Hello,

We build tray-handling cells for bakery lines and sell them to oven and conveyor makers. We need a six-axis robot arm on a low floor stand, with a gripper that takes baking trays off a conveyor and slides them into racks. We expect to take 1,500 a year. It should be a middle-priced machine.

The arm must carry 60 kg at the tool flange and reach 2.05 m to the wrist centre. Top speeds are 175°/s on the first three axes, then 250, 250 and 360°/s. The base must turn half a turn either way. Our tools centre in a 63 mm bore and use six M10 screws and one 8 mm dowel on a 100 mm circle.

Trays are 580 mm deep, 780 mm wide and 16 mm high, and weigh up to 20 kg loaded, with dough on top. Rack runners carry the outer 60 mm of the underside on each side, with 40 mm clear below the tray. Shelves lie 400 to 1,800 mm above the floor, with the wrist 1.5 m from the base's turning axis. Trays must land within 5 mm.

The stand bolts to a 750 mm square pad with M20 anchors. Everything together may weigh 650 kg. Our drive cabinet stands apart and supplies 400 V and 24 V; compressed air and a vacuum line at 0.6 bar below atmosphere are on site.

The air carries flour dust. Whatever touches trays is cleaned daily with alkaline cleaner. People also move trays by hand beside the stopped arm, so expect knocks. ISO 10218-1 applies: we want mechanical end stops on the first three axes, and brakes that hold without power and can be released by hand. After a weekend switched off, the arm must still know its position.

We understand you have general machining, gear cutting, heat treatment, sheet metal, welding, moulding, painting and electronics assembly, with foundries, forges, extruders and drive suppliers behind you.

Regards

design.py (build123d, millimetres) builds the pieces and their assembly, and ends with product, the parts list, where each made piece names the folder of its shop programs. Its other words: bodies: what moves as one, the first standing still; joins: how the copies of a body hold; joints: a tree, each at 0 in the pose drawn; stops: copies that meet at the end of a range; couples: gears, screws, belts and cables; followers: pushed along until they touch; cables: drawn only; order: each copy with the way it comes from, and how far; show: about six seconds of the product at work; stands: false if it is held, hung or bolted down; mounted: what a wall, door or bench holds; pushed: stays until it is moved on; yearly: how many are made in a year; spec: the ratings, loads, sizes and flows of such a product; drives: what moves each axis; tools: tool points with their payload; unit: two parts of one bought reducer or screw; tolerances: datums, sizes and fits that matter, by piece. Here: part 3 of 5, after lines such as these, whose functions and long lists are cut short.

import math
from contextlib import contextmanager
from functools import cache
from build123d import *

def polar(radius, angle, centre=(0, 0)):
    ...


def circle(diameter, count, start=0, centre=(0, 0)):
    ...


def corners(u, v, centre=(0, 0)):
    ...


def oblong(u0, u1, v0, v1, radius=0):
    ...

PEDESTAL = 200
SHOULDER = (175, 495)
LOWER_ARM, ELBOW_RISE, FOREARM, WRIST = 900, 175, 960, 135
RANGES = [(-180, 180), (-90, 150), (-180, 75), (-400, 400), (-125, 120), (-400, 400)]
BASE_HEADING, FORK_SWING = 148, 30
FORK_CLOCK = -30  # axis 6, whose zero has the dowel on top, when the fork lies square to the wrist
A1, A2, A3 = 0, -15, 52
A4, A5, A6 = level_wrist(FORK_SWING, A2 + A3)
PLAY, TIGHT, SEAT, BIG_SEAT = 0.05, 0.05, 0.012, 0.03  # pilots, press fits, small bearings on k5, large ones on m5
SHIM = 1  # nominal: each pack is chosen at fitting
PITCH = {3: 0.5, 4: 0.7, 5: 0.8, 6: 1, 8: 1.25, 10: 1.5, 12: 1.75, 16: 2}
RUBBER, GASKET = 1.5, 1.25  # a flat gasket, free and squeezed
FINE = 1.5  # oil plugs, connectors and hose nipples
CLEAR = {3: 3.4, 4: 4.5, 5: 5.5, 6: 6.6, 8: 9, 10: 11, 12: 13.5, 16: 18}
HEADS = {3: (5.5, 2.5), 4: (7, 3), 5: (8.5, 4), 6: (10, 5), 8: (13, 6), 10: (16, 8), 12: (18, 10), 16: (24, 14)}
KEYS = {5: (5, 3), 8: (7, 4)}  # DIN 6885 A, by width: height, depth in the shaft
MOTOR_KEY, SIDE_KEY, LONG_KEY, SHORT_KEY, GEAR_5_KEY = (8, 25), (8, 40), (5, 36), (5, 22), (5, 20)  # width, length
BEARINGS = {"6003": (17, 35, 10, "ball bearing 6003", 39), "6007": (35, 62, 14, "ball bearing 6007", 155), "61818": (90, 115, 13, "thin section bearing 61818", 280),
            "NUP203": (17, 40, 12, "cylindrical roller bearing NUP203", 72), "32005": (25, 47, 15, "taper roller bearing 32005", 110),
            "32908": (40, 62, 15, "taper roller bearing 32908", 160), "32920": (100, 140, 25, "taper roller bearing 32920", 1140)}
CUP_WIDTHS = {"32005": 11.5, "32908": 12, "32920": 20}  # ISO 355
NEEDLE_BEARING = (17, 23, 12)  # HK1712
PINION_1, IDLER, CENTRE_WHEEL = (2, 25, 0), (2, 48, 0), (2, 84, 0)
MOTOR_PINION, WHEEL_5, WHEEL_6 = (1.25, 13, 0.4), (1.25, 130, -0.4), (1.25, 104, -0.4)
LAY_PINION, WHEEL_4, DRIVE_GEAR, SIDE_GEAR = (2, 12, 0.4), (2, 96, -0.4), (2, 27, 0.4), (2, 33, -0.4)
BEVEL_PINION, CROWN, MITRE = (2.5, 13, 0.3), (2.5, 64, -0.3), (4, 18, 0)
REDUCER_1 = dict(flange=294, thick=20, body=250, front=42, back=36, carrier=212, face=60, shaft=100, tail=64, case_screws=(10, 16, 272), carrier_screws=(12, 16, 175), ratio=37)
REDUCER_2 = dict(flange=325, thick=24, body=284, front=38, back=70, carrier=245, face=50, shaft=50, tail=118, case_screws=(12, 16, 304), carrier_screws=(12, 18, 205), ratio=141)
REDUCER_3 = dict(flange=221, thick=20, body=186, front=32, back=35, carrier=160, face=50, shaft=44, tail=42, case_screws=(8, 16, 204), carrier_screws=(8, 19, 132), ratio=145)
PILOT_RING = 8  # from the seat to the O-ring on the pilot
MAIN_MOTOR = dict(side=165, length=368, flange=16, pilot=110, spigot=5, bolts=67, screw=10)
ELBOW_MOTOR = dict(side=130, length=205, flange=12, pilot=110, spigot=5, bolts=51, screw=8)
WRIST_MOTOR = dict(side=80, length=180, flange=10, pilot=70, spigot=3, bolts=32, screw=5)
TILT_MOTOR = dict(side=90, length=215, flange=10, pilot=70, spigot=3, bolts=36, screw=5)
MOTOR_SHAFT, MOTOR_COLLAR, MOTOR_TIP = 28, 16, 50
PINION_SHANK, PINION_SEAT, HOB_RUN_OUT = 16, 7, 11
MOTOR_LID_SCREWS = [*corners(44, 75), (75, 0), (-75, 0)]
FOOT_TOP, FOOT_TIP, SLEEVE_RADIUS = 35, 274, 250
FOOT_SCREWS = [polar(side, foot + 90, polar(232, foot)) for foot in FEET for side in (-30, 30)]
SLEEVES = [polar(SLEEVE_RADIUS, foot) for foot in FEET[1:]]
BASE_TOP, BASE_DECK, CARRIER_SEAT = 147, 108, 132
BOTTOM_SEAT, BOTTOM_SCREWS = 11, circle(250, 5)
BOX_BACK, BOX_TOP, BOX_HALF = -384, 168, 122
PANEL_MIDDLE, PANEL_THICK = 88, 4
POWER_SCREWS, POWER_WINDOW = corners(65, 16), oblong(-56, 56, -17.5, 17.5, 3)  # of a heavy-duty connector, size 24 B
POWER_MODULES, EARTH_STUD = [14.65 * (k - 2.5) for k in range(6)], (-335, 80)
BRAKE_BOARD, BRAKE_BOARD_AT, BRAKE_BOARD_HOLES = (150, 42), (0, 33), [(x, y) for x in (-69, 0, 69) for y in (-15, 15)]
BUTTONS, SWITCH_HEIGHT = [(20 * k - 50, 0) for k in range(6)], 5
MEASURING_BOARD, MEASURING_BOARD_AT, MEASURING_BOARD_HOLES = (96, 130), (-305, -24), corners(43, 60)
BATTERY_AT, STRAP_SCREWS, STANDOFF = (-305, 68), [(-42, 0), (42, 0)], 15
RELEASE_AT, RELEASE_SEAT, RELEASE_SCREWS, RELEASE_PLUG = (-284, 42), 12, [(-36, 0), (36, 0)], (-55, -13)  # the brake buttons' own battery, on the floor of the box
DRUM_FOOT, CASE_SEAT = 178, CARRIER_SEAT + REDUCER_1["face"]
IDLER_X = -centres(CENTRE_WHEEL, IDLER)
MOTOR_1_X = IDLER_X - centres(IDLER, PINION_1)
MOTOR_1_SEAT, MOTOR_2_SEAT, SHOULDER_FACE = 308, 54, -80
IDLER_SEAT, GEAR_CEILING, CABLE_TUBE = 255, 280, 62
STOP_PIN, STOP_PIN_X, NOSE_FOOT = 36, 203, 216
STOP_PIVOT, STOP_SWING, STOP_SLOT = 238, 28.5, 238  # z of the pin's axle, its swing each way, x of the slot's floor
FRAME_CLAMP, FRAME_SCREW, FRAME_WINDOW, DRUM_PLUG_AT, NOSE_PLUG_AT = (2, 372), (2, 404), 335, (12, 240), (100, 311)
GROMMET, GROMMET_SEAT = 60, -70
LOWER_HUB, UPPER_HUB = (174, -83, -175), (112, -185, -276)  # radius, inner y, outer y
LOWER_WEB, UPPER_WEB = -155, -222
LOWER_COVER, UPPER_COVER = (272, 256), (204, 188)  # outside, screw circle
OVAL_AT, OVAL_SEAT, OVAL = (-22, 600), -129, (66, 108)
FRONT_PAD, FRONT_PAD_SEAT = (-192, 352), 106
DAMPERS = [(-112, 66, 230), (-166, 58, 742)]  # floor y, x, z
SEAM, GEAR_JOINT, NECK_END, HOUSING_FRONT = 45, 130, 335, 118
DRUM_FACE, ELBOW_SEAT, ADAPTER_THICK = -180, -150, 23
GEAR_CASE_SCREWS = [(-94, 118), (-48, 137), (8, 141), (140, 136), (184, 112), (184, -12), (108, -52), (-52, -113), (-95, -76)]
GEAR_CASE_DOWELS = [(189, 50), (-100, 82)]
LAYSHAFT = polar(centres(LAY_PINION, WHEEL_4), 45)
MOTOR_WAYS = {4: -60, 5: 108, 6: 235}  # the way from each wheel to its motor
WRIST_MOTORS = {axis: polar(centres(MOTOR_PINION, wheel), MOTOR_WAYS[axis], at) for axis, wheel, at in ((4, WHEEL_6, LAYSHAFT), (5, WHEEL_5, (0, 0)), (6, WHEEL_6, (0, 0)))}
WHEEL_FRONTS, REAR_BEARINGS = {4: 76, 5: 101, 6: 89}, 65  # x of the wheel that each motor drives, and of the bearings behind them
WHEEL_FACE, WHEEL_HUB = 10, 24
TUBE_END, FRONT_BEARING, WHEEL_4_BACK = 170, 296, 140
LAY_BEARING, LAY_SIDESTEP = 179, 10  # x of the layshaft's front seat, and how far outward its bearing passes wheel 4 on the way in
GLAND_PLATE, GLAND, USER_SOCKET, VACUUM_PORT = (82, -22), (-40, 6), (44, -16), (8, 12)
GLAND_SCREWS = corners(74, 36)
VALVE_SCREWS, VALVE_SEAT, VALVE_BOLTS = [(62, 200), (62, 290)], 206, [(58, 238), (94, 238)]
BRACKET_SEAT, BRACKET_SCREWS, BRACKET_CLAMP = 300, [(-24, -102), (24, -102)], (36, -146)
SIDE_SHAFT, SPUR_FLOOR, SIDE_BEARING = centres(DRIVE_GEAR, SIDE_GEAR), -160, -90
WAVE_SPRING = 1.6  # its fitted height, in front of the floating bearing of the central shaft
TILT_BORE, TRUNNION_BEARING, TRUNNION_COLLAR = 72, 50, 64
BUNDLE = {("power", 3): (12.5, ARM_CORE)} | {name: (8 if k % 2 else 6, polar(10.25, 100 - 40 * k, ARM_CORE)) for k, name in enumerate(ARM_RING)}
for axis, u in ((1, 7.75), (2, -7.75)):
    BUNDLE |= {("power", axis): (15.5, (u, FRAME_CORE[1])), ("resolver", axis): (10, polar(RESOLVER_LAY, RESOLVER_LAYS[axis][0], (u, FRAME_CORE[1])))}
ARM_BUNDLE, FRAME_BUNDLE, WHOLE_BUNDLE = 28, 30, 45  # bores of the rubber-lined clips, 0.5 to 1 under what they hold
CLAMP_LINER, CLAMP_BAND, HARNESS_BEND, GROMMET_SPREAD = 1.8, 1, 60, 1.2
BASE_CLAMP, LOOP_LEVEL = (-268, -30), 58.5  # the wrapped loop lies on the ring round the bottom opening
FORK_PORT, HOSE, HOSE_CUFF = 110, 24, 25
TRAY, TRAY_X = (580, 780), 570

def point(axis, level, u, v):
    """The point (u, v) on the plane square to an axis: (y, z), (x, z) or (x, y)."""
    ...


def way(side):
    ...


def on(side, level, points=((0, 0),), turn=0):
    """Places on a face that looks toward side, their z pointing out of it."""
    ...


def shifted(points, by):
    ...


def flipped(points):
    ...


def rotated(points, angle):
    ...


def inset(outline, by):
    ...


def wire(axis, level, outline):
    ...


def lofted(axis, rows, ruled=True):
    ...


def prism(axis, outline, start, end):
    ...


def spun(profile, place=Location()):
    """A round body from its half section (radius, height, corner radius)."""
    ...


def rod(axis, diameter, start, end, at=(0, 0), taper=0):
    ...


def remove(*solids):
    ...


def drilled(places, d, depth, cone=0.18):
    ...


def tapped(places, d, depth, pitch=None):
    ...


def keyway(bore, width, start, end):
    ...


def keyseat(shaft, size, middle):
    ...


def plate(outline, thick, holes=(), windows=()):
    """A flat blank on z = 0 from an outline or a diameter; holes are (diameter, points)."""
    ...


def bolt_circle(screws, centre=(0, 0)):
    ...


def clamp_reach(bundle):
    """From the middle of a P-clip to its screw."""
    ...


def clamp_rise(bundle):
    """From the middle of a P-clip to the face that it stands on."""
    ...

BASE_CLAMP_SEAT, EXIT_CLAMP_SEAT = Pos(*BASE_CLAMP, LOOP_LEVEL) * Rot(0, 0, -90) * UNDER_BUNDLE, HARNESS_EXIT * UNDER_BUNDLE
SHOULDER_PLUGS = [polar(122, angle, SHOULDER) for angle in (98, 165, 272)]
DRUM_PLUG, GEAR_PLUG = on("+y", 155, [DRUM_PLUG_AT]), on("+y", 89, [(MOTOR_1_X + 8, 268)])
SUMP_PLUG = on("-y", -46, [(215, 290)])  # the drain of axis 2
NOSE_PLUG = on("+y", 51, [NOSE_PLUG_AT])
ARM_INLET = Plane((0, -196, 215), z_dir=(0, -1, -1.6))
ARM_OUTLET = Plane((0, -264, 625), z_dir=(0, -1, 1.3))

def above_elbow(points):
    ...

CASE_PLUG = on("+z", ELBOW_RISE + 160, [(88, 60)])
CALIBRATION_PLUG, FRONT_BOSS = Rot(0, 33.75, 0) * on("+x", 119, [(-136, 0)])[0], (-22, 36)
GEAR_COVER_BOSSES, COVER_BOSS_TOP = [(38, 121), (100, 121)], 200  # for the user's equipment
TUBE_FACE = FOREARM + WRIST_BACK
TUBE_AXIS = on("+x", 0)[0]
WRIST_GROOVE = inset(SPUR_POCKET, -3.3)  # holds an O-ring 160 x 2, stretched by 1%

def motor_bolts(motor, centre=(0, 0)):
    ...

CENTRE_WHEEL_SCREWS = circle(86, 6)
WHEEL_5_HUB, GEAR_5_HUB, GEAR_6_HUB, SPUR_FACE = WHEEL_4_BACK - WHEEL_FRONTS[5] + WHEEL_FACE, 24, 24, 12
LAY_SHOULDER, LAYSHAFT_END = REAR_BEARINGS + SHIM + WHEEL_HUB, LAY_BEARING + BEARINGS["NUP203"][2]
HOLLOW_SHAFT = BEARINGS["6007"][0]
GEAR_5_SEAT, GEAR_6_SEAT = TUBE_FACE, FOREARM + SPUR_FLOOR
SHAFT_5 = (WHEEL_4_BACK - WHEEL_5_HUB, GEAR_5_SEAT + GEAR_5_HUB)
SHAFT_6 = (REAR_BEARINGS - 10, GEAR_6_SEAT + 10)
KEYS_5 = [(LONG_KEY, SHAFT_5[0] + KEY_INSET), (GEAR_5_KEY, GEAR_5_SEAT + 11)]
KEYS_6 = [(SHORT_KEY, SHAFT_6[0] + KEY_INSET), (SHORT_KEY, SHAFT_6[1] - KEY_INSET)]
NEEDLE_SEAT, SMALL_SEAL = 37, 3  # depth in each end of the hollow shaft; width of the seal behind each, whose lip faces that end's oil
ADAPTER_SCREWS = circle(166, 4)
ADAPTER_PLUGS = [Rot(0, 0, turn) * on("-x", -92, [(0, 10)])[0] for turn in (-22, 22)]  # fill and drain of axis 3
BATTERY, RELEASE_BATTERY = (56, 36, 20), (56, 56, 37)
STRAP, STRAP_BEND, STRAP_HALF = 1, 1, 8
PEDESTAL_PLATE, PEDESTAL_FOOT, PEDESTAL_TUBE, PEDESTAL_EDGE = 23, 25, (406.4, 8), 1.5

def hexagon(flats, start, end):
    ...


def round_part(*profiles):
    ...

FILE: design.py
def thread(places, d, depth, pitch=None, male=False):
    return [{"male": male, "d": d, "pitch": pitch or PITCH[d], "from": list(place.position), "to": list((place * Pos(0, 0, -depth)).position)} for place in places]


@cache
def make_screw(d, length):
    head, key = HEADS[d]
    with BuildPart() as screw:
        add(spun([(0, -length), (0.45 * d, -length), (d / 2, 0.05 * d - length), (d / 2, 0), (head / 2, 0), (head / 2, 0.9 * d), (head / 2 - 0.1 * d, d), (0, d)]))
        remove(hexagon(key, 0.45 * d, d))
    return screw.part


@cache
def make_button_screw(d, length):
    head, key = {4: (7.6, 2.5), 6: (10.5, 4), 8: (14, 5)}[d]
    with BuildPart() as screw:
        add(spun([(0, -length), (d / 2, -length), (d / 2, 0), (head / 2, 0), (head / 2, 0.1 * d), (0.65 * d, 0.55 * d, 0.3 * d), (0, 0.55 * d)]))
        remove(hexagon(key, 0.2 * d, d))
    return screw.part


@cache
def make_set_screw():
    with BuildPart() as screw:
        add(spun([(0, -8), (1.75, -8), (2.5, -7.25), (2.5, 0), (0, 0)]))
        remove(hexagon(2.5, -3, 0))
    return screw.part


WASHERS = {8: (8.4, 16, 1.6), 12: (13, 24, 2.5), 16: (17, 30, 3)}


@cache
def make_washer(d):
    bore, outside, thick = WASHERS[d]
    return round_part(oblong(bore / 2, outside / 2, 0, thick))


@cache
def make_dowel(d, length):
    return round_part([(0, 0), (d / 2 - 0.4, 0), (d / 2, 0.5), (d / 2, length - 0.5), (d / 2 - 0.4, length), (0, length)])


@cache
def make_stop_axle():
    radius = (12 + SEAT) / 2
    return round_part([(0, 0), (5.4, 0), (radius, 2), (radius, 69.5), (5.5, 70), (3, 70), (3, 58), (0, 58)])


@cache
def make_lock_nut():
    with BuildPart() as nut:
        add([hexagon(10, 0, 5.2), rod("z", 9.4, 5.2, 7)])
        Hole(3)
    return nut.part


@cache
def make_spacer(length):
    return round_part(oblong(3.1, 4, 0, length))


@cache
def make_shim(bore, outside):
    return round_part(oblong(bore / 2 + 0.05, outside / 2 - 0.05, 0, SHIM))


@cache
def make_key(width, length):
    with BuildPart() as key:
        with BuildSketch():
            SlotOverall(length, width)
        extrude(amount=KEYS[width][0])
    return key.part


@cache
def make_oil_plug():
    with BuildPart() as plug:
        add(spun([(0, -12), (8, -12), (8, 0), (10.5, 0), (10.5, 3, 0.5), (0, 3)]))
        remove(hexagon(8, -4, 3))
    return plug.part


@cache
def make_small_oil_plug():
    with BuildPart() as plug:
        add(rod("z", 10, -8, 0))
        remove(hexagon(5, -4, 0))
    return plug.part


@cache
def make_o_ring(bore, cord):
    with BuildPart() as seal:
        Torus((bore + cord) / 2, cord / 2)
    return seal.part


@cache
def make_wrist_o_ring():
    path = wire("z", 0, WRIST_GROOVE)
    with BuildPart() as seal:
        with BuildSketch(Plane(path @ 0, z_dir=path % 0)):
            Circle(1)
        sweep(path=path)
    return seal.part


@cache
def make_shaft_seal(shaft, outside, width):
    r, a = shaft / 2, outside / 2
    return round_part([(a - 0.5, 0), (a + 0.15, 0.7), (a + 0.15, width), (a - 2, width), (a - 2, 2), (r + 2.4, 2), (r + 2.4, width - 0.5), (r + 1.5, width - 0.5), (r - 0.2, 0.72 * width), (r + 1.4, 2), (r + 1.5, 0)])


@cache
def make_small_seal():
    return round_part([(11.5, 0), (11.5, 3), (10.7, 3), (10.7, 1), (9.8, 1), (9, 2.8), (8.25, 2.6), (8.25, 1.8), (9.2, 0)])


@cache
def make_sealing_cap():
    return round_part([(0, 7), (21.15, 7), (21.15, 1), (20.5, 0), (19.3, 0), (19.3, 5), (0, 5)])


def raceway(size, play):
    """The line between a bearing's rings: the rolling elements count with the inner one."""
    bore, outside, width = BEARINGS[size][:3]
    low, high = (bore + 0.42 * (outside - bore)) / 2 + play, (bore + 0.72 * (outside - bore)) / 2 + play
    return [(low, 0), (low, 0.25 * width - play), (high, 0.25 * width - play), (high, 0.75 * width + play), (low, 0.75 * width + play), (low, width)]


def cup_track(size, z):
    """The raceway of a taper bearing, whose cup has its wide face on z = 0."""
    bore, outside = BEARINGS[size][:2]
    return ((bore + (0.62 + 0.24 * z / CUP_WIDTHS[size]) * (outside - bore)) / 2, z)


@cache
def make_inner_ring(size):
    bore, outside, width = BEARINGS[size][:3]
    if size in CUP_WIDTHS:
        rollers = shifted([cup_track(size, z) for z in (1.5, CUP_WIDTHS[size])], (-0.01, 0))
        small, large = ((bore + share * (outside - bore)) / 2 for share in (0.3, 0.52))
        return round_part([(bore / 2, 0, 0.3), (small, 0), (small, rollers[0][1]), *rollers, (large, rollers[1][1]), (large, width), (bore / 2, width, 0.3)])
    return round_part([(bore / 2, 0, 0.3), *raceway(size, 0), (bore / 2, width, 0.3)])


@cache
def make_outer_ring(size):
    _, outside, width = BEARINGS[size][:3]
    if size in CUP_WIDTHS:
        return round_part([(outside / 2, 0, 0.3), cup_track(size, 0), cup_track(size, CUP_WIDTHS[size]), (outside / 2, CUP_WIDTHS[size], 0.2)])
    return round_part([(outside / 2, 0, 0.3), *raceway(size, 0.02), (outside / 2, width, 0.3)])


@cache
def make_needle_bearing():
    bore, outside, width = NEEDLE_BEARING
    needles, cup = (bore + PLAY) / 2, outside / 2 + SEAT
    return round_part([(needles + 0.5, 0), (cup, 0, 0.8), (cup, width, 0.8), (needles + 0.5, width), (needles + 0.5, width - 2), (needles, width - 2), (needles, 2), (needles + 0.5, 2)])


@cache
def make_wave_spring():
    """Three waves, 3 high when free; each crest is drawn 0.2 into what it presses."""
    thick, rise = 0.4, WAVE_SPRING / 2
    with BuildPart() as spring:
        for start in range(0, 360, 120):
            levels = {angle: rise * (1 + math.sin(math.radians(3 * angle))) for angle in range(start, start + 121, 10)}
            add(Solid.make_loft([wire("y", 0, oblong(14.5, 17.2, z - thick / 2, z + thick / 2)).rotate(Axis.Z, angle) for angle, z in levels.items()]))
    return spring.part

REDUCERS = {1: REDUCER_1, 2: REDUCER_2, 3: REDUCER_3}


def main_bearings(unit, play):
    """The line between case and carrier: the carrier holds both angular bearings, the case the pin ring between them."""
    r, front, back = unit["carrier"] / 2 + play, unit["front"], -unit["back"]
    return [(r, front - 14 - play), (r - 12, front - 20 - play), (r - 12, back + 22 + play), (r - 8, back + 20 + play), (r - 8, back + 6 - play)]


def input_bore(unit, play):
    """The line between input gear and carrier, from the back."""
    r = min(unit["shaft"], 84) / 2 + play
    return [(r, -play), (r + 3, -play), (r + 3, 14 + play), (r - 6, 14 + play)]


@cache
def make_reducer_case(axis):
    unit = REDUCERS[axis]
    body, flange, inner = (unit["body"] - PLAY) / 2, unit["flange"] / 2, main_bearings(unit, 0)
    with BuildPart() as case:
        add(spun([(body - 1, -unit["back"]), (body, 1 - unit["back"]), (body, 0), (flange, 0), (flange, unit["thick"]), (body, unit["thick"]), (body, unit["front"]),
                  (inner[0][0], unit["front"]), *inner, (inner[0][0] - 10, inner[-1][1]), (inner[0][0] - 10, -unit["back"])]))
        remove(spun(oblong(body - 2.4, body + 1, -PILOT_RING - 1.8, 1.8 - PILOT_RING)))
        drilled(on("+z", unit["thick"], bolt_circle(unit["case_screws"])), unit["case_screws"][0] + 1, unit["thick"])
        if axis == 3:
            tapped(on("-z", -unit["back"], ADAPTER_SCREWS), 8, 14)
    return case.part


@cache
def make_reducer_carrier(axis):
    unit = REDUCERS[axis]
    outer, inner = main_bearings(unit, -PLAY / 2), input_bore(unit, PLAY / 2)
    centre = [(32, inner[-1][1]), (32, unit["face"])] if axis == 1 else [(inner[-1][0], 30), (0, 30), (0, unit["face"])]
    with BuildPart() as carrier:
        add(spun([(outer[0][0] - 1, unit["face"]), (outer[0][0], unit["face"] - 1), *outer, (inner[0][0], outer[-1][1]), *inner, *centre]))
        tapped(on("+z", unit["face"], bolt_circle(unit["carrier_screws"])), unit["carrier_screws"][0], 26)
    return carrier.part


@cache
def make_reducer_input(axis):
    unit = REDUCERS[axis]
    nose, back, r = input_bore(unit, 0), -unit["tail"], unit["shaft"] / 2
    with BuildPart() as gear:
        if axis == 1:
            add(spun([(33, back - 8), (36 - PLAY / 2, back - 8), (36 - PLAY / 2, back), (r, back), (r, back + 16), (nose[0][0], back + 16), *nose[:-1], (33, nose[-1][1])]))
            tapped(on("-z", back, CENTRE_WHEEL_SCREWS), 6, 11)
        else:
            depth = back + MOTOR_TIP - MOTOR_COLLAR + 2
            add(spun([(0, depth), (MOTOR_SHAFT / 2, depth), (MOTOR_SHAFT / 2, back), (r, back), *nose[:-1], (0, nose[-1][1])]))
            keyway(MOTOR_SHAFT, 8, back, depth)
    return gear.part


MOTORS = {1: MAIN_MOTOR, 2: MAIN_MOTOR | {"length": 352}, 3: ELBOW_MOTOR, 4: WRIST_MOTOR, 5: TILT_MOTOR}
MOTOR_KINDS = {1: 1, 2: 2, 3: 3, 4: 4, 5: 5, 6: 4}  # by axis


def socket_sizes(kind):
    """The threads for the power cable and the resolver cable: neither takes the other's plug or gland."""
    return {1: (25, 20), 2: (25, 20), 3: (25, 16)}.get(kind, (20, 16))


def octagon(motor):
    half = motor["side"] / 2
    return [p for turn in range(0, 360, 90) for p in rotated([(half, -0.56 * half, 0.1 * half), (half, 0.56 * half, 0.1 * half)], turn)]


def motor_sockets(kind):
    """The mouths of the power socket and the resolver socket; on motors 1 and 2, the seats of the glands."""
    half, length = MOTORS[kind]["side"] / 2, MOTORS[kind]["length"]
    if kind == 3:
        return on("+z", length + 10, [(-24, -18), (-24, 18)])
    if kind > 3:
        return on("-z", length - 40, [(half + 14, -13), (half + 14, 13)])
    return on("+x", half + 7, [(-16, length - 36), (18, length - 36)])


def motor_rooms(kind):
    """Radius, start and end of the rooms for winding, brake and resolver."""
    half, length = MOTORS[kind]["side"] / 2, MOTORS[1 if kind == 2 else kind]["length"]
    return [(round(r * half), round(a * length), round(b * length)) for r, a, b in ((0.88, 0.08, 0.56), (0.8, 0.6, 0.74), (0.42, 0.76, 0.82))]


def rotor_shaft(kind):
    return 12.5 if kind > 3 else 18


@cache
def make_motor_case(kind):
    motor = MOTORS[kind]
    half, length, bolts = motor["side"] / 2, motor["length"], motor["bolts"]
    box = round(0.76 * length)
    with BuildPart() as case:
        add(prism("z", octagon(motor), box + 1, length))
        add(prism("z", inset(octagon(motor), 2), box - 1, box + 2))
        add(prism("z", inset(octagon(motor), 0.5), 1, box))
        remove(*[rod("z", 2.2 * motor["screw"], 0, length, at) for at in motor_bolts(motor)])
        add(prism("z", oblong(-half, half, -half, half, half - bolts + 2), 0, motor["flange"]))
        add(rod("z", motor["pilot"] - PLAY, -motor["spigot"], 0))
        drilled(on("+z", motor["flange"], motor_bolts(motor)), CLEAR[motor["screw"]], motor["flange"])
        if kind < 3:  # the seam of the end shield, and the pockets of the cap's screws
            remove(prism("z", inset(octagon(motor), -1), box - 20, box - 18.5) - prism("z", inset(octagon(motor), 2), box - 20, box - 18.5))
            remove(*[prism("z", shifted(oblong(-4, 4, -4, 4, 2), at), box + 14, box + 30) for at in corners(half, 46)])
        if kind == 2:  # cooling ribs
            remove(*[prism("z", oblong(side * half - 4, side * half + 4, y - 2.2, y + 2.2), 26, box - 24) for side in (1, -1) for y in range(-36, 37, 9)])
        if kind > 3:
            add(prism("z", oblong(half - 6, half + 27, -26, 26, 4), length - 30, length - 2))
        if kind < 3:
            add([prism("x", oblong(-40, 40, box + 2, length, 4), half - 6, half + 2), rod("x", 68, half, half + 7, (0, length - 36))])
            remove(rod("z", 132, motor_rooms(kind)[2][2], length))
            tapped(on("+z", length, MOTOR_LID_SCREWS), 4, 10)
        for place, d in zip(motor_sockets(kind), socket_sizes(kind)):
            if kind < 3:
                tapped([place], d, 28, FINE)
            else:
                add(spun([(0, -11), (d / 2, -11), (d / 2, 0), (d / 2 - 3, 0), (d / 2 - 3, -7), (0, -7)], place))
        remove(rod("z", 2 * rotor_shaft(kind) + PLAY, -10, motor_rooms(kind)[2][2] + 1), *[rod("z", 2 * r, a, b) for r, a, b in motor_rooms(kind)])
    return case.part


@cache
def make_motor_rotor(kind):
    (r, start, end), _, resolver = motor_rooms(kind)
    shaft, nose = rotor_shaft(kind), PINION_SEAT if kind > 3 else MOTOR_COLLAR
    with BuildPart() as rotor:
        add(spun([(0, -nose), (shaft, -nose), (shaft, start + 0.05), (0.5 * r, start + 0.05), (0.5 * r, end - 0.05), (shaft, end - 0.05), (shaft, resolver[2]), (0, resolver[2])]))
        if kind > 3:
            remove(rod("z", PINION_SHANK, -nose, 28 - nose))
        else:
            add(rod("z", MOTOR_SHAFT - PLAY / 2, -MOTOR_TIP, 0))
            keyseat(MOTOR_SHAFT, MOTOR_KEY, -(MOTOR_TIP + MOTOR_COLLAR) / 2)
            tapped(on("-z", -MOTOR_TIP), 6, 15)
    return rotor.part


@cache
def make_motor_inside(kind, which):
    """0: stator with its winding, 1: brake, 2: resolver."""
    r, start, end = motor_rooms(kind)[which]
    if which:
        return round_part(oblong(rotor_shaft(kind) + 0.3, r, start, end, 1))
    head, bore = 0.14 * (end - start), 0.5 * r + 1
    return round_part(oblong(bore, r, start + head, end - head), oblong(bore + 3, r - 4, start + 2, end - 2, 4))


TERMINAL_FACE = -22  # x of the wire entries in the cap of motors 1 and 2


@cache
def make_motor_terminals():
    """Under the lid: a plug-in block of four 76 A poles, and the latching plugs of brake and resolver."""
    floor = motor_rooms(1)[2][2]
    with BuildPart() as terminals:
        add([prism("z", oblong(TERMINAL_FACE - 28, TERMINAL_FACE, *span), floor, floor + height) for span, height in (((-38, 5), 42), ((5, 32), 38))])
        remove(*[rod("z", 6, floor + 38, floor + 42, (TERMINAL_FACE - 10, 10.16 * k - 32)) for k in range(4)])
    return terminals.part


GLANDS = {25: (29, 27, 15.5), 20: (24, 24, 10)}  # by thread: flats, height, and the cable that the seal closes on


@cache
def make_cable_gland(d):
    flats, height, bore = GLANDS[d]
    with BuildPart() as gland:
        add([spun([(0, -8), (d / 2, -8), (d / 2, 0), (flats / 2 - 1, 0), (flats / 2 - 1, height, 5), (0, height)]), hexagon(flats, 0, 6), hexagon(flats, 11, height - 6)])
        Hole(bore / 2)
    return gland.part


@cache
def make_cable_plug(d):
    """Keyed insert and a coupling nut; z = 0 on the socket's mouth."""
    r = d / 2
    return round_part([(0, -6), (r - 3.1, -6), (r - 3.1, 0), (r, 0), (r, -8), (r + 2, -8), (r + 2, 8, 1), (r - 1, 9), (r - 1, 20, 2), (0, 20)])


TOOL_PLUG = 96


@cache
def make_tool_plug():
    return round_part([(0, -6), (6.9, -6), (6.9, 0), (10, 0), (10, -8), (23, -8, 2), (23, 18, 2), (20, 19), (20, 58, 6), (9, 68), (6, TOOL_PLUG, 1), (0, TOOL_PLUG)])


@cache
def make_panel_socket(d):
    with BuildPart() as socket:
        add(spun([(0, -12), (d / 2, -12), (d / 2, 14), (d / 2 - 3, 14), (d / 2 - 3, 7), (0, 7)]))
        add(hexagon(d + 5, 0, 4))
    return socket.part


@cache
def make_power_socket():
    """Six modules: two of eight 16 A pins, one of three 40 A pins, and three of two 70 A pins. Earth is on their frame."""
    with BuildPart() as socket:
        plate(oblong(-70, 70, -21.5, 21.5, 4), 4, [(CLEAR[4], POWER_SCREWS)])
        add([prism("z", oblong(-60, 60, -21.5, 21.5, 4), 4, 27), prism("z", inset(POWER_WINDOW, 1), -16, 0)])
        remove(prism("z", POWER_WINDOW, 10, 27))
        for x, (d, columns, rows) in zip(POWER_MODULES, [(2.5, 2, 4)] * 2 + [(4, 1, 3)] + [(6, 1, 2)] * 3):
            with Locations((x, 0, 16)), GridLocations(6, 28 / rows, columns, rows):
                Cylinder(d / 2, 12)
    return socket.part


@cache
def make_hose_nipple(bulkhead=False):
    with BuildPart() as nipple:
        add(spun([(0, -9), (8, -9), (8, 0), (9, 0), (9, 24), (10, 24), (8.5, 32), (0, 32)]))
        add(hexagon(22, 0, 8))
        Hole(3 if bulkhead else 5.5)
        if bulkhead:
            remove(rod("z", 8.1, -9, 6))  # push-in socket
    return nipple.part


@cache
def make_hose_cuff():
    """The smooth end of a spiral hose, pushed tight over the nipple's barb."""
    return round_part([(8.7, 8), (HOSE_CUFF / 2, 8), (HOSE_CUFF / 2, 32, 1), (9.7, 32), (9.7, 24), (8.7, 24)])


@cache
def make_harness_gland():
    with BuildPart() as gland:
        add(spun([(18, -4), (20, -4), (20, 0), (34, 0), (34, 4), (23, 4, 1), (22, 16, 2), (16, 16), (14.25, 14), (14.25, 6), (18, 4)]))
        drilled(on("+z", 4, circle(58, 3, 60)), CLEAR[4], 5)
    return gland.part


@cache
def make_harness_grommet():
    with BuildPart() as grommet:
        add(spun([(0, -8), (GROMMET / 2 - 0.5, -8), (GROMMET / 2 + 1.2, -5), (GROMMET / 2 + 0.2, -4.5), (GROMMET / 2 + 1.2, -2), (GROMMET / 2 + 0.2, -1.5),
                  (GROMMET / 2 + 0.2, 0), (GROMMET / 2 + 5, 0), (GROMMET / 2 + 5, 3, 1), (0, 3)]))
        remove(*[rod("z", d - 0.4, -8, 3, (GROMMET_SPREAD * u, GROMMET_SPREAD * v)) for d, (u, v) in BUNDLE.values()])
    return grommet.part


@cache
def make_harness_clamp(bundle):
    """The band of a P-clip: its screw at the origin, its loop along y."""
    reach, rise = clamp_reach(bundle), clamp_rise(bundle)
    with BuildPart() as clamp:
        add([rod("y", 2 * rise, -7.5, 7.5, (-reach, rise)), prism("z", oblong(-reach - 1, 7.5, -7.5, 7.5), 0, 2 * CLAMP_BAND)])
        remove(rod("y", bundle + 2 * CLAMP_LINER, -8, 8, (-reach, rise)), rod("z", CLEAR[6], -1, 3))
    return clamp.part


@cache
def make_clamp_liner(bundle):
    bore, band = bundle / 2, bundle / 2 + CLAMP_LINER
    edge = [(bore, 8.7, 1), (band + 0.9, 8.7), (band + 0.9, 7.5), (band, 7.5)]
    with BuildPart() as liner:
        add(spun(edge + flipped(edge)[::-1], on("+y", 0, [(-clamp_reach(bundle), clamp_rise(bundle))])[0]))
    return liner.part


# From its clip the harness makes a loose turn round the base and rises through axis 1: 1.3 m of free cable take up half a turn either way
BASE_LOOP = [(x, y, LOOP_LEVEL) for x, y in ((-200, BASE_CLAMP[1]), (-80, -138), (75, -138), (162, 0), (75, 142), (-55, 146), (-138, 96), (-138, 0), (0, 0))]
TIED_LEG = [Vector(-245, 110, 204), Vector(-130, 180, 222)]  # of the frame's branch
TIE_PLACE = Plane((TIED_LEG[0] + TIED_LEG[1]) / 2, z_dir=TIED_LEG[1] - TIED_LEG[0]).location


@cache
def make_harness_wrap():
    """Lets the loop slide on the iron; its turns are drawn closed"""
    with BuildPart() as wrap:
        with BuildLine() as path:
            FilletPolyline((BASE_CLAMP[0] + 10, *BASE_LOOP[0][1:]), *BASE_LOOP, (0, 0, FRAME_WINDOW - HARNESS_BEND), radius=HARNESS_BEND)
        with BuildSketch(Plane(path.line @ 0, z_dir=path.line % 0)):
            Circle(WHOLE_BUNDLE / 2 + 2)
            Circle(WHOLE_BUNDLE / 2 + 0.5, mode=Mode.SUBTRACT)
        sweep(path=path.line)
    return wrap.part


@cache
def make_band(bore, width, head):
    """A cable tie or a hose clip, closed."""
    with BuildPart() as band:
        add([rod("z", bore + 2, -width / 2, width / 2), prism("z", oblong(bore / 2, bore / 2 + head, -head, head, 1), -width / 2 - 1, width / 2 + 1)])
        Hole(bore / 2)
    return band.part


@cache
def make_earth_lug():
    with BuildPart() as lug:
        plate(oblong(-6, 14, -6, 6, 5), 1, [(6.4, [(0, 0)])])
        add(rod("x", 6, 10, 22, (0, 3.4)))
    return lug.part


@cache
def make_harness_sleeve():
    """Grips the bundle in its middle, and is flared at both ends."""
    half = [(24.6, 22, 2), (20, 22, 2), (ARM_BUNDLE / 2, 8, 20)]
    return round_part(half + flipped(half)[::-1])


@cache
def make_standoff():
    with BuildPart() as standoff:
        add([hexagon(5.5, 0, STANDOFF), rod("z", 3, -4, 0)])
        remove(rod("z", 3, STANDOFF - 7, STANDOFF))
    return standoff.part


@cache
def make_button_cap():
    stem = SWITCH_HEIGHT + 0.6 - STANDOFF - PANEL_THICK  # half a millimetre clear of the switch
    return round_part([(0, stem), (4.4, stem), (4.4, -5.5), (6, -5.5), (6, -PANEL_THICK), (5, -PANEL_THICK), (5, 0), (7, 0), (6, 4, 2), (0, 4)])


def battery_pack(length, width, height):
    """Two ribs keep it under its strap."""
    with BuildPart() as battery:
        add(prism("x", oblong(-width / 2, width / 2, 0, height, 6), -length / 2, length / 2))
        add([prism("z", oblong(-20, 20, y, y + 2), height, height + 1.5) for y in (-10.1, 8.1)])
    return battery.part


@cache
def make_battery():
    return battery_pack(*BATTERY)


@cache
def make_release_battery():
    return battery_pack(*RELEASE_BATTERY)


VALVE_THICK = 46
VALVE_PORTS = on("+x", 106, [(-204, 23)]) + on("+x", 52, [(-170, 23)])


@cache
def make_valve():
    with BuildPart() as valve:
        plate(flipped([(20, 154, 4), (52, 154, 4), (52, 186, 1), (106, 186, 4), (106, 250, 4), (20, 250, 4)]), VALVE_THICK, [(CLEAR[6], flipped(VALVE_BOLTS))])
        tapped(VALVE_PORTS, 16, 12, FINE)
        drilled(VALVE_PORTS[:1], 12, 74)
        drilled(VALVE_PORTS[1:], 12, 22)
        remove(rod("y", 10, -204, -170, (33, 23)))
    return valve.part


@cache
def make_valve_coil():
    with BuildPart() as coil:
        add([prism("z", flipped(oblong(56, 104, 250, 292, 4)), 2, VALVE_THICK), prism("z", flipped(oblong(30, 62, 268, 314, 3)), 8, 38)])
    return coil.part


CUP_HEIGHT = 10


@cache
def make_suction_cup():
    return round_part([(1, -5), (2.5, -5), (2.5, 0), (4.5, 0), (4.5, 4), (15, CUP_HEIGHT - 1), (15, CUP_HEIGHT), (13, CUP_HEIGHT), (1, 6)])


@cache
def make_tray():
    rim = oblong(-TRAY[0] / 2, TRAY[0] / 2, -TRAY[1] / 2, TRAY[1] / 2, 30)
    with BuildPart() as tray:
        add(lofted("z", [(0, inset(rim, 16)), (16, rim)]))
        remove(lofted("z", [(2, inset(rim, 17)), (16, inset(rim, 3))]))
    return tray.part


# ======== Bodies and joints. POSE takes a link's frame into the room

POSE = {"base": Pos(0, 0, PEDESTAL) * Rot(0, 0, BASE_HEADING)}
JOINTS = []


def turn_about(place, angle):
    return place * Rot(0, 0, angle) * place.inverse()


def where(body, at):
    return [round(v, 4) for v in (POSE[body] * Pos(at)).position]


def heading(body, direction):
    direction = way(direction) if isinstance(direction, str) else Vector(direction)
    return [round(v, 7) for v in (POSE[body] * Pos(direction)).position - POSE[body].position]


def hinge(body, parent, side, at, angle, axis=None, origin=(0, 0, 0)):
    """Hangs a body on its parent, turned as the robot stands; origin is where its own frame starts."""
    place = on(side, 0, [at])[0]
    POSE[body] = POSE[parent] * turn_about(place, angle) * Pos(origin)
    JOINTS.append({"name": f"axis {axis}" if axis else body, "type": "hinge", "on": parent, "moves": body, "at": where(parent, place.position), "axis": heading(parent, side)})
    if axis:
        JOINTS[-1]["range"] = [round(end - angle - FORK_CLOCK * (axis == 6), 1) for end in RANGES[axis - 1]]


def ratio(wheel, pinion):
    return wheel[1] / pinion[1]


BEVEL_RATIO = ratio(CROWN, BEVEL_PINION)
hinge("frame", "base", "+z", (0, 0), A1, 1)
hinge("lower arm", "frame", "+y", SHOULDER, A2, 2, point("y", 0, *SHOULDER))
hinge("arm housing", "lower arm", "+y", (0, LOWER_ARM), A3, 3, (0, 0, LOWER_ARM))
hinge("tube", "arm housing", "+x", (0, ELBOW_RISE), A4, 4, (0, 0, ELBOW_RISE))
hinge("tilt housing", "tube", "+y", (FOREARM, 0), A5, 5, (FOREARM, 0, 0))
hinge("flange", "tilt housing", "+x", (0, 0), A6, 6)
hinge("stop pin", "frame", "+x", (0, STOP_PIVOT), 0)
JOINTS[-1] |= {"range": [-STOP_SWING, STOP_SWING], "holds_by": "load"}
hinge("centre wheel", "frame", "+z", (0, 0), 0)
hinge("idler", "frame", "+z", (IDLER_X, 0), 180 / IDLER[1])
hinge("rotor 1", "frame", "+z", (MOTOR_1_X, 0), -90)
hinge("rotor 2", "frame", "+y", SHOULDER, 0)
hinge("rotor 3", "arm housing", "+y", (0, 0), 0)


def meshing(driven, driver, driver_angle, toward):
    """The angle at which a wheel meshes with its driver, from which it lies toward that angle."""
    return toward + 180 - 180 / driven[1] - (driver_angle - toward) * ratio(driver, driven)


LAYSHAFT_ANGLE = meshing(LAY_PINION, WHEEL_4, A4, 45)
SIDE_5_ANGLE = BEVEL_RATIO * A5
SHAFT_5_ANGLE = meshing(DRIVE_GEAR, SIDE_GEAR, SIDE_5_ANGLE, 180)
# Pinion 6 is fitted on the tooth that brings the teeth of both drive gears in line, so that the wrist slides on
SIDE_6_ANGLE = max((360 * k / BEVEL_PINION[1] + 180 - BEVEL_RATIO * (A5 + A6) for k in range(BEVEL_PINION[1])),
                   key=lambda angle: math.cos(math.radians(DRIVE_GEAR[1] * (meshing(DRIVE_GEAR, SIDE_GEAR, angle, 0) - SHAFT_5_ANGLE))))
SHAFT_6_ANGLE = meshing(DRIVE_GEAR, SIDE_GEAR, SIDE_6_ANGLE, 0)
hinge("layshaft", "arm housing", "+x", *above_elbow([LAYSHAFT]), LAYSHAFT_ANGLE)
hinge("rotor 4", "arm housing", "+x", *above_elbow([WRIST_MOTORS[4]]), meshing(MOTOR_PINION, WHEEL_6, LAYSHAFT_ANGLE, MOTOR_WAYS[4]))
hinge("rotor 5", "arm housing", "+x", *above_elbow([WRIST_MOTORS[5]]), meshing(MOTOR_PINION, WHEEL_5, A4 + SHAFT_5_ANGLE, MOTOR_WAYS[5]))
hinge("rotor 6", "arm housing", "+x", *above_elbow([WRIST_MOTORS[6]]), meshing(MOTOR_PINION, WHEEL_6, A4 + SHAFT_6_ANGLE, MOTOR_WAYS[6]))
hinge("shaft 5", "tube", "+x", (0, 0), SHAFT_5_ANGLE)
hinge("shaft 6", "tube", "+x", (0, 0), SHAFT_6_ANGLE)
hinge("side shaft 5", "tube", "+x", (SIDE_SHAFT, 0), SIDE_5_ANGLE)
hinge("side shaft 6", "tube", "+x", (-SIDE_SHAFT, 0), SIDE_6_ANGLE)
hinge("cross shaft", "tilt housing", "+y", (0, 0), A6)

# ======== Where each copy goes, in the order of assembly
# Socket screws in the joints are class 12.9, with threadlocker. Plugs, fittings and screws in through holes get thread sealant,
# and the faces of gear cover, wheel 4, trunnions and nose cap get flange sealant

PLACES, BODIES, JOINS = {}, {body: [] for body in POSE}, []
BENCHES = [[]]  # the main order, and the groups that are being built aside


def copy(name, body, place):
    PLACES.setdefault(name, []).append(POSE[body] * place)
    BODIES[body].append(f"{name}-{len(PLACES[name])}")
    return BODIES[body][-1]


def step(copies, body, come, travel):
    BENCHES[-1].append({"put": copies, "from": heading(body, come), "travel": travel} if BENCHES[-1] else {"put": copies})


def from_the_side(body, moves, *approach):
    """The last steps each begin with a move across, after the approach, if one is given."""
    for last, move in zip(BENCHES[-1][-len(moves):], moves):
        last["path"] = [list(Vector(last.pop("from")) * last.pop("travel")), *[heading(body, leg) for leg in (move, *approach)]]


def put(name, body, places, come=None, travel=60, into=None, how="press", singly=False, sideways=()):
    """Copies of one piece, which come along their own z if no other way is given, and before that sideways, if that is given."""
    copies = [copy(name, body, place) for place in places]
    for together in [[one] for one in copies] if singly else [copies]:
        step(together, body, come or Plane(places[0]).z_dir, travel)
    from_the_side(body, sideways)
    if into:
        JOINS.extend([one, into, how] for one in copies)
    return copies[0]


@contextmanager
def aside(name, body, come, travel):
    """Builds a group on the bench, then puts it in as one."""
    BENCHES.append([])
    yield
    steps = BENCHES.pop()
    BENCHES[-1].append({"group": name, "steps": steps})
    step(["@" + name], body, come, travel)


def lifted(places, by):
    return [place * Pos(0, 0, by) for place in places]


def within(frame, places):
    return [frame * place for place in places]


def screws(d, length, body, places, washers=False, kind="Screw", singly=False):
    if washers:
        put(f"Washer M{d}", body, places, singly=singly)
        places = lifted(places, WASHERS[d][2])
    put(f"{kind} M{d}x{length}", body, places, travel=length + (5 if singly else 20), singly=singly)


def painted(d, length, body, places):
    screws(d, length, body, places, kind="White screw")


def bearing(size, place, outer, inner, come, travel=60, tight="inner"):
    """outer and inner: the body of that ring, and the copy that it sits in or on. The ring that turns is tight and is pressed by its own face; the other slides."""
    seats = {"outer": outer, "inner": inner}
    rings = {ring: copy(f"Bearing {size} {ring}", seat[0], POSE[seat[0]].inverse() * POSE[outer[0]] * place) for ring, seat in seats.items()}
    JOINS.append([rings[tight], seats[tight][1], "press"])
    step(list(rings.values()), outer[0], come, travel)


def key(size, body, shaft, diameter, middle):
    """Keys lie in their seats, and the hub shuts them in."""
    put("Key {}x{}".format(*size), body, within(shaft, on("+x", diameter / 2 - KEYS[size[0]][1], [(0, middle)], 90)), travel=8)


def end_screw(body, place):
    put("End washer", body, [place])
    screws(6, 16, body, lifted([place], 4))


def keyed_wheel(name, body, place, bore, hub_length, into, come=None):
    put(name, body, [place], come, into=into)
    put("Set screw", body, within(place, on("+y", bore / 2 + 8, [(0, hub_length / 2)])), travel=14)


def stretched(name, body, place):
    """An O-ring that is pulled open over a pilot and drops into its groove."""
    BENCHES[-1].append({"put": [copy(name, body, place)], "in_place": "opened"})


def reducer(axis, place, case, carrier, shaft):
    parts = [copy(f"Reducer {axis} case", case, place), copy(f"Reducer {axis} carrier", *carrier), copy(f"Reducer {axis} input", *shaft)]
    step(parts, case, Plane(place).z_dir, 200)
    stretched(f"O-ring {REDUCERS[axis]['body'] - 6}x3", case, place * Pos(0, 0, -PILOT_RING))


MOTOR_NAMES = {1: "Main motor", 2: "Main motor", 3: "Elbow motor", 4: "Wrist motor", 5: "Tilt motor"}
MOTOR_PARTS, MOTOR_PLACES, MOTOR_PLUGS = {}, {}, {}


@contextmanager
def motor(axis, body, place):
    """Fits a motor on its O-ring, with what goes on its shaft first."""
    kind, rotor = MOTOR_KINDS[axis], f"rotor {axis}"
    sizes, name = MOTORS[kind], MOTOR_NAMES[kind]
    cord = 2 if kind > 3 else 3
    put(f"O-ring {sizes['pilot'] - 2 * cord}x{cord}", body, lifted([place], -sizes["spigot"] - 0.4 * cord))
    with aside(f"motor {axis}", body, Plane(place).z_dir, 120):
        MOTOR_PARTS[axis] = [copy("Ribbed motor case" if axis == 2 else f"{name} case", body, place), copy(f"{name} rotor", rotor, place)]
        step(MOTOR_PARTS[axis] + [copy(f"{name} {part}", body, place) for part in ["stator", "brake", "resolver"] + ["terminals"] * (kind < 3)], body, "+z", 0)
        if kind < 4:
            key(MOTOR_KEY, rotor, place, MOTOR_SHAFT, -(MOTOR_TIP + MOTOR_COLLAR) / 2)
        yield
    screws(sizes["screw"], {10: 30, 8: 25, 5: 20}[sizes["screw"]], body, within(place, on("+z", sizes["flange"], motor_bolts(sizes))), kind="White screw" if kind < 3 else "Screw", singly=kind < 3)
    MOTOR_PLACES[axis], MOTOR_PLUGS[axis] = place, within(place, motor_sockets(kind))
    for plug, socket in zip(("Power gland", "Resolver gland") if kind < 3 else ("Elbow plug" if kind == 3 else "Cable plug", "Resolver plug"), MOTOR_PLUGS[axis]):
        put(plug, body, [socket], travel=20, sideways=[(0, 300, 130)] if axis == 5 else ())


def clamp(bundle, body, place, screw=None, travel=30):
    """screw: its length in a casting. On sheet it has a nut."""
    step([copy(f"{part} {bundle}", body, place) for part in ("Harness clamp", "Clamp liner")], body, Plane(place).z_dir, travel)
    put(f"Screw M6x{screw or 16}", body, lifted([place], 2 * CLAMP_BAND), travel=travel + 20)
    if not screw:
        put("Lock nut", body, within(place, on("-z", -4)), travel=20)


# ---- Pedestal and base
put("Pedestal foot", "base", on("+z", -PEDESTAL))
put("Pedestal tube", "base", on("+z", PEDESTAL_FOOT - PEDESTAL), into="Pedestal foot-1", how="weld")  # MAG fillet welds
put("Pedestal top", "base", on("+z", -PEDESTAL_PLATE), into="Pedestal tube-1", how="weld")
put("Guide sleeve", "base", on("+z", 0, SLEEVES), into="Pedestal top-1")
LID_SEAT = BOX_TOP + GASKET
PANEL = on("-x", BOX_BACK - GASKET, [(0, PANEL_MIDDLE)], 180)[0]
BRAKE_BOARD_PLACE = PANEL * Pos(*BRAKE_BOARD_AT, -STANDOFF - 1.6)
MEASURING_BOARD_PLACE = on("-z", LID_SEAT - STANDOFF, [MEASURING_BOARD_AT], 180)[0]
RELEASE_PLACE = on("+z", RELEASE_SEAT, [RELEASE_AT], 90)[0]
with aside("base and frame", "base", "+z", 100):
    put("Base", "base", on("+z", 0))
    put("Earth lug", "base", on("+z", 22, [EARTH_STUD], -90), travel=180)
    put("Screw M6x10", "base", on("+z", 23, [EARTH_STUD]), travel=180)
    put("Release battery", "base", [RELEASE_PLACE], travel=180)  # plugged in last
    put("Release strap", "base", [RELEASE_PLACE], travel=180)
    put("Screw M3x6", "base", within(RELEASE_PLACE, on("+z", STRAP, RELEASE_SCREWS)), travel=180)
    put("Cable tube", "base", on("+z", CARRIER_SEAT), into="Base-1")
    put("O-ring 71x2", "base", on("+z", CARRIER_SEAT - 0.8), travel=180)
    with aside("frame", "frame", "+z", 220):
        put("Frame", "frame", on("+z", 0))
        with aside("idler", "frame", "-x", IDLER_X - MOTOR_1_X):
            put("Idler", "idler", on("+z", IDLER_SEAT, [(IDLER_X, 0)]))
            bearing("6003", Pos(IDLER_X, 0, IDLER_SEAT), ("idler", "Idler-1"), ("frame", "Idler axle-1"), "-z", tight="outer")
            put("Shim 17x24", "frame", [Pos(IDLER_X, 0, IDLER_SEAT + 10 + k * SHIM) for k in range(2)], singly=True)
            bearing("6003", Pos(IDLER_X, 0, IDLER_SEAT + 12), ("idler", "Idler-1"), ("frame", "Idler axle-1"), "+z", tight="outer")
        from_the_side("frame", [(0, 0, 120)])  # down the motor's bore, and onto its boss
        put("Idler axle", "frame", on("+z", IDLER_SEAT, [(IDLER_X, 0)]), travel=90, into="Frame-1")
        put("Seal 62x80", "frame", on("-z", GEAR_CEILING + 8), travel=140, into="Frame-1")
        with aside("reducer 1", "frame", "-z", 140):
            seat = on("-z", CASE_SEAT)[0]
            reducer(1, seat, "frame", ("base", seat), ("centre wheel", seat))
            put("Centre wheel", "centre wheel", on("+z", CASE_SEAT + REDUCER_1["tail"]))
            screws(6, 20, "centre wheel", on("+z", CASE_SEAT + REDUCER_1["tail"] + 11, CENTRE_WHEEL_SCREWS))
        screws(10, 40, "frame", on("-z", CASE_SEAT - REDUCER_1["thick"], bolt_circle(REDUCER_1["case_screws"])))
        put("Stop pin", "stop pin", on("+z", STOP_PIVOT, [(STOP_PIN_X, 0)]), "-z")
        put("Stop axle", "frame", on("+x", STOP_SLOT - 70, [(0, STOP_PIVOT)]), travel=160, into="Frame-1")
    screws(12, 45, "base", on("-z", BASE_DECK, bolt_circle(REDUCER_1["carrier_screws"])))
    put("O-ring 220x5", "base", on("-z", BOTTOM_SEAT + 2))
    put("Bottom cover", "base", on("-z", BOTTOM_SEAT))
    screws(6, 16, "base", on("-z", BOTTOM_SEAT - 4, BOTTOM_SCREWS))
screws(16, 60, "base", on("+z", FOOT_TOP, FOOT_SCREWS), washers=True, singly=True)

# ---- Axes 1 and 2
place = on("+z", MOTOR_1_SEAT, [(MOTOR_1_X, 0)], 90)[0]
with motor(1, "frame", place):
    put("Pinion 1", "rotor 1", lifted([place], -MOTOR_TIP - 1), "-z")
    end_screw("rotor 1", place * on("-z", -MOTOR_TIP - 1)[0])
with aside("reducer 2", "frame", "-y", 200):
    reducer(2, on("-y", SHOULDER_FACE, [SHOULDER])[0], "frame", ("lower arm", on("-y", SHOULDER_FACE)[0]), ("rotor 2", on("-y", SHOULDER_FACE, [SHOULDER], 180)[0]))
screws(12, 45, "frame", on("-y", SHOULDER_FACE - REDUCER_2["thick"], bolt_circle(REDUCER_2["case_screws"], SHOULDER)))
with motor(2, "frame", on("+y", MOTOR_2_SEAT, [SHOULDER], 180)[0]):
    pass
put("Oil plug", "frame", on("+y", 49, SHOULDER_PLUGS) + GEAR_PLUG, travel=20)
put("Oil plug", "frame", SUMP_PLUG, travel=20)
put("Black oil plug", "frame", DRUM_PLUG + NOSE_PLUG, travel=20)
painted(6, 12, "frame", on("+y", 58, [FRAME_SCREW]))
put("Harness grommet", "frame", on("-y", GROMMET_SEAT, [(0, FRAME_WINDOW)], 90), travel=12, into="Frame-1")
clamp(WHOLE_BUNDLE, "frame", EXIT_CLAMP_SEAT, 10)
FRAME_CLAMP_SEAT = on("+y", 58, [FRAME_CLAMP], 180)[0]
clamp(FRAME_BUNDLE, "frame", FRAME_CLAMP_SEAT, 12)

# ---- Lower arm
with aside("lower arm", "lower arm", "-y", 120):
    put("Lower arm", "lower arm", on("+z", 0))
    for floor, x, z in DAMPERS:
        places = on("+y", floor, [(x, z)]) + on("+y", floor, [(-x, z)], 180)
        put("Damper", "lower arm", places)
        put("Spacer 10", "lower arm", places)
        screws(6, 20, "lower arm", lifted(places, 10))
    for window in (ARM_INLET, ARM_OUTLET):
        put("Harness sleeve", "lower arm", [window.location], into="Lower arm-1")
    put("Oval cover", "lower arm", on("+y", OVAL_SEAT, [OVAL_AT]), into="Lower arm-1")
    put("Front pad", "lower arm", on("+x", FRONT_PAD_SEAT, [FRONT_PAD]))
    put("Spacer 4", "lower arm", on("+x", FRONT_PAD_SEAT, [FRONT_PAD]))
    screws(6, 16, "lower arm", on("+x", FRONT_PAD_SEAT + 4, [FRONT_PAD]), kind="Button screw")
screws(12, 50, "lower arm", on("-y", LOWER_WEB, bolt_circle(REDUCER_2["carrier_screws"])), washers=True)

# ---- Upper arm, built on the bench
AXIS_4 = Pos(0, 0, ELBOW_RISE)
LAYSHAFT_AXIS = AXIS_4 * on("+x", 0, [LAYSHAFT])[0]
BRACKET_CLAMP_SEAT = AXIS_4 * on("-x", BRACKET_SEAT, [BRACKET_CLAMP], 60)[0]
GLAND_PLATE_PLACE = on("+x", HOUSING_FRONT + GASKET, [GLAND_PLATE])[0]

with aside("upper arm", "arm housing", "+y", 120):
    put("Arm housing", "arm housing", on("+z", 0))
    put("Dowel 8x20", "arm housing", on("+x", GEAR_JOINT - 10, above_elbow(GEAR_CASE_DOWELS)), into="Arm housing-1")
    with aside("forearm", "arm housing", "+x", 140):
        put("Gear cover", "arm housing", [AXIS_4])
        for x, come in ((TUBE_END + BEARINGS["32920"][2], "-x"), (FRONT_BEARING, "+x")):
            bearing("32920", AXIS_4 * on(come, x)[0], ("arm housing", "Gear cover-1"), ("tube", "Tube-1"), come, 80)
        put("Seal 110x140", "arm housing", [AXIS_4 * on("-x", NECK_END - 1)[0]], "+x", into="Gear cover-1")
        put("Tube", "tube", on("+z", 0), "+x", 200)
        with aside("wheel 4", "tube", "-x", 60):
            put("Wheel 4", "tube", on("+x", WHEEL_4_BACK))
            put("Shim 100x110", "tube", on("+x", TUBE_END - SHIM))  # preloads the tube's bearings
        screws(8, 35, "tube", on("-x", WHEEL_4_BACK + 10, circle(84, 10)))
        put("Seal 35x47", "tube", on("-x", WHEEL_4_BACK + 22), into="Wheel 4-1")
        put("Seal 35x47", "tube", on("+x", TUBE_FACE - 22), into="Tube-1")
        with aside("hollow shaft", "shaft 5", "+x", 720):  # with a fitting sleeve over its keyseat; each bearing then comes from its own end, short of the seal's track
            put("Hollow shaft", "shaft 5", [TUBE_AXIS])
            put("Small seal", "shaft 5", on("+x", SHAFT_5[1] - NEEDLE_SEAT - SMALL_SEAL), into="Hollow shaft-1")
            put("Needle bearing", "shaft 5", on("+x", SHAFT_5[1] - NEEDLE_SEAT), into="Hollow shaft-1")
            put("Small seal", "shaft 5", on("-x", SHAFT_5[0] + NEEDLE_SEAT + SMALL_SEAL), into="Hollow shaft-1")
            put("Needle bearing", "shaft 5", on("-x", SHAFT_5[0] + NEEDLE_SEAT), into="Hollow shaft-1")
        bearing("6007", on("+x", WHEEL_4_BACK)[0], ("tube", "Wheel 4-1"), ("shaft 5", "Hollow shaft-1"), "-x", 80)
        bearing("6007", on("-x", GEAR_5_SEAT)[0], ("tube", "Tube-1"), ("shaft 5", "Hollow shaft-1"), "+x", 80)
        for size, middle in KEYS_5:
            key(size, "shaft 5", TUBE_AXIS, HOLLOW_SHAFT, middle)
        keyed_wheel("Wheel 5", "shaft 5", on("-x", WHEEL_4_BACK)[0], HOLLOW_SHAFT, WHEEL_5_HUB - WHEEL_FACE, "Hollow shaft-1")
        keyed_wheel("Drive gear 5", "shaft 5", on("+x", GEAR_5_SEAT)[0], HOLLOW_SHAFT, GEAR_5_HUB - SPUR_FACE, "Hollow shaft-1")
        put("Central shaft", "shaft 6", [TUBE_AXIS], travel=780)
        for size, middle in KEYS_6:
            key(size, "shaft 6", TUBE_AXIS, 17, middle)
        with aside("wheel 6", "shaft 6", "-x", 60):
            keyed_wheel("Input wheel", "shaft 6", on("+x", REAR_BEARINGS)[0], 17, WHEEL_HUB - WHEEL_FACE, "Central shaft-1")
        with aside("layshaft", "arm housing", "-x", BEARINGS["NUP203"][2] + 0.5):  # wheel and bearings are pressed on with the shaft's other end on the anvil
            put("Layshaft", "layshaft", [LAYSHAFT_AXIS])
            key(SHORT_KEY, "layshaft", LAYSHAFT_AXIS, 17, LAY_SHOULDER - WHEEL_HUB / 2)
            keyed_wheel("Input wheel", "layshaft", LAYSHAFT_AXIS * on("-z", LAY_SHOULDER)[0], 17, WHEEL_HUB - WHEEL_FACE, "Layshaft-1")
            put("Shim 17x24", "layshaft", lifted([LAYSHAFT_AXIS], REAR_BEARINGS), "-x")
            bearing("6003", LAYSHAFT_AXIS * Pos(0, 0, SHAFT_6[0]), ("arm housing", "Arm housing-1"), ("layshaft", "Layshaft-1"), "-x")
            bearing("NUP203", LAYSHAFT_AXIS * Pos(0, 0, LAY_BEARING), ("arm housing", "Gear cover-1"), ("layshaft", "Layshaft-1"), "+x")
        from_the_side("arm housing", [(0, *polar(LAY_SIDESTEP, 45))], (-140, 0, 0))  # past the wheels, across into mesh, and into its seat
        keyed_wheel("Drive gear 6", "shaft 6", on("-x", GEAR_6_SEAT)[0], 17, GEAR_6_HUB - SPUR_FACE, "Central shaft-1", "+x")
        bearing("6003", AXIS_4 * on("+x", SHAFT_6[0])[0], ("arm housing", "Arm housing-1"), ("shaft 6", "Central shaft-1"), "-x")
        bearing("6003", on("+x", GEAR_6_SEAT)[0], ("tube", "Wrist housing-1"), ("shaft 6", "Central shaft-1"), "+x")
    painted(8, 40, "arm housing", on("+x", GEAR_JOINT + 24, above_elbow(GEAR_CASE_SCREWS)))
    with aside("axis 3 drive", "arm housing", "-y", 360):
        seat = on("-y", ELBOW_SEAT)[0]
        reducer(3, seat, "arm housing", ("lower arm", Pos(0, 0, LOWER_ARM) * seat), ("rotor 3", seat))
        place = on("+y", ELBOW_SEAT + REDUCER_3["back"])[0]
        with aside("adapter", "arm housing", "+y", 60):
            put("Motor adapter", "arm housing", [place])
            stretched("O-ring 136x2", "arm housing", place * Pos(0, 0, -2.85))
            for port in ADAPTER_PLUGS:
                put("Small oil plug", "arm housing", [place * port * Pos(0, 0, -0.5)], travel=20)
        screws(8, 35, "arm housing", within(place, on("+z", ADAPTER_THICK, ADAPTER_SCREWS)))
        with motor(3, "arm housing", place * Pos(0, 0, ADAPTER_THICK)):
            pass
    screws(8, 35, "arm housing", on("-y", ELBOW_SEAT - REDUCER_3["thick"], bolt_circle(REDUCER_3["case_screws"])))
    for axis, at in WRIST_MOTORS.items():
        with motor(axis, "arm housing", AXIS_4 * on("-x", SEAM, [at], 180 if axis == 4 else 0)[0]):
            put(f"Pinion {axis}", f"rotor {axis}", on("+x", SEAM + PINION_SEAT, above_elbow([at])), into=MOTOR_PARTS[axis][1])
    put("Relief valve", "arm housing", CASE_PLUG, travel=20)  # its port fills axis 4, and drains it with the upper arm turned over
    put("Small oil plug", "arm housing", lifted([CALIBRATION_PLUG], -0.5), travel=20)
    painted(8, 12, "arm housing", on("+x", COVER_BOSS_TOP, above_elbow(GEAR_COVER_BOSSES)))
    put("Gland gasket", "arm housing", lifted([GLAND_PLATE_PLACE], -GASKET), travel=30)
    put("Gland plate", "arm housing", [GLAND_PLATE_PLACE], travel=30)
    painted(6, 12, "arm housing", within(GLAND_PLATE_PLACE, on("+z", 4, GLAND_SCREWS)))
    put("Harness gland", "arm housing", within(GLAND_PLATE_PLACE, on("+z", 4, [GLAND])), travel=30)
    painted(4, 8, "arm housing", within(GLAND_PLATE_PLACE, on("+z", 8, circle(58, 3, 60, GLAND))))
    put("Tool socket", "arm housing", within(GLAND_PLATE_PLACE, on("+z", 4, [USER_SOCKET])), travel=30)
    put("Tool plug", "arm housing", within(GLAND_PLATE_PLACE, on("+z", 18, [USER_SOCKET])), travel=30)
    put("Bulkhead nipple", "arm housing", within(GLAND_PLATE_PLACE, on("+z", 4, [VACUUM_PORT])), travel=30)
    with aside("harness bracket", "arm housing", "+x", 30):
        put("Harness bracket", "arm housing", [AXIS_4 * on("+x", BRACKET_SEAT)[0]])
        clamp(ARM_BUNDLE, "arm housing", BRACKET_CLAMP_SEAT)
    screws(6, 12, "arm housing", on("+x", BRACKET_SEAT + 4, above_elbow(BRACKET_SCREWS)))
screws(8, 40, "lower arm", on("-y", UPPER_WEB, bolt_circle(REDUCER_3["carrier_screws"], (0, LOWER_ARM))), washers=True)
for name, z, hub, sizes in (("Shoulder cover", 0, LOWER_HUB, LOWER_COVER), ("Elbow cover", LOWER_ARM, UPPER_HUB, UPPER_COVER)):
    with aside(name.lower(), "lower arm", "-y", 60):
        put(name, "lower arm", on("-y", hub[2], [(0, z)]))
        clamp(ARM_BUNDLE, "lower arm", on("-y", hub[2] - 4, [(clamp_reach(ARM_BUNDLE), z)])[0])
    painted(6, 12, "lower arm", on("-y", hub[2] - 4, circle(sizes[1], 4, 45, (0, z))))

# ---- Wrist, an exchange unit
CENTRE = Pos(FOREARM, 0, 0)


def trunnion(name, side, inward):
    """The shims of both trunnions take up the end play of axis 5, and set the play of its crown wheel."""
    place = on(side, 0)[0]
    seat = put(name, "tilt housing", [place])
    put("Shim 90x100", "tilt housing", lifted([place], TRUNNION_COLLAR - SHIM), inward)
    bearing("61818", CENTRE * place * Pos(0, 0, TRUNNION_BEARING), ("tube", "Wrist housing-1"), ("tilt housing", seat), inward)
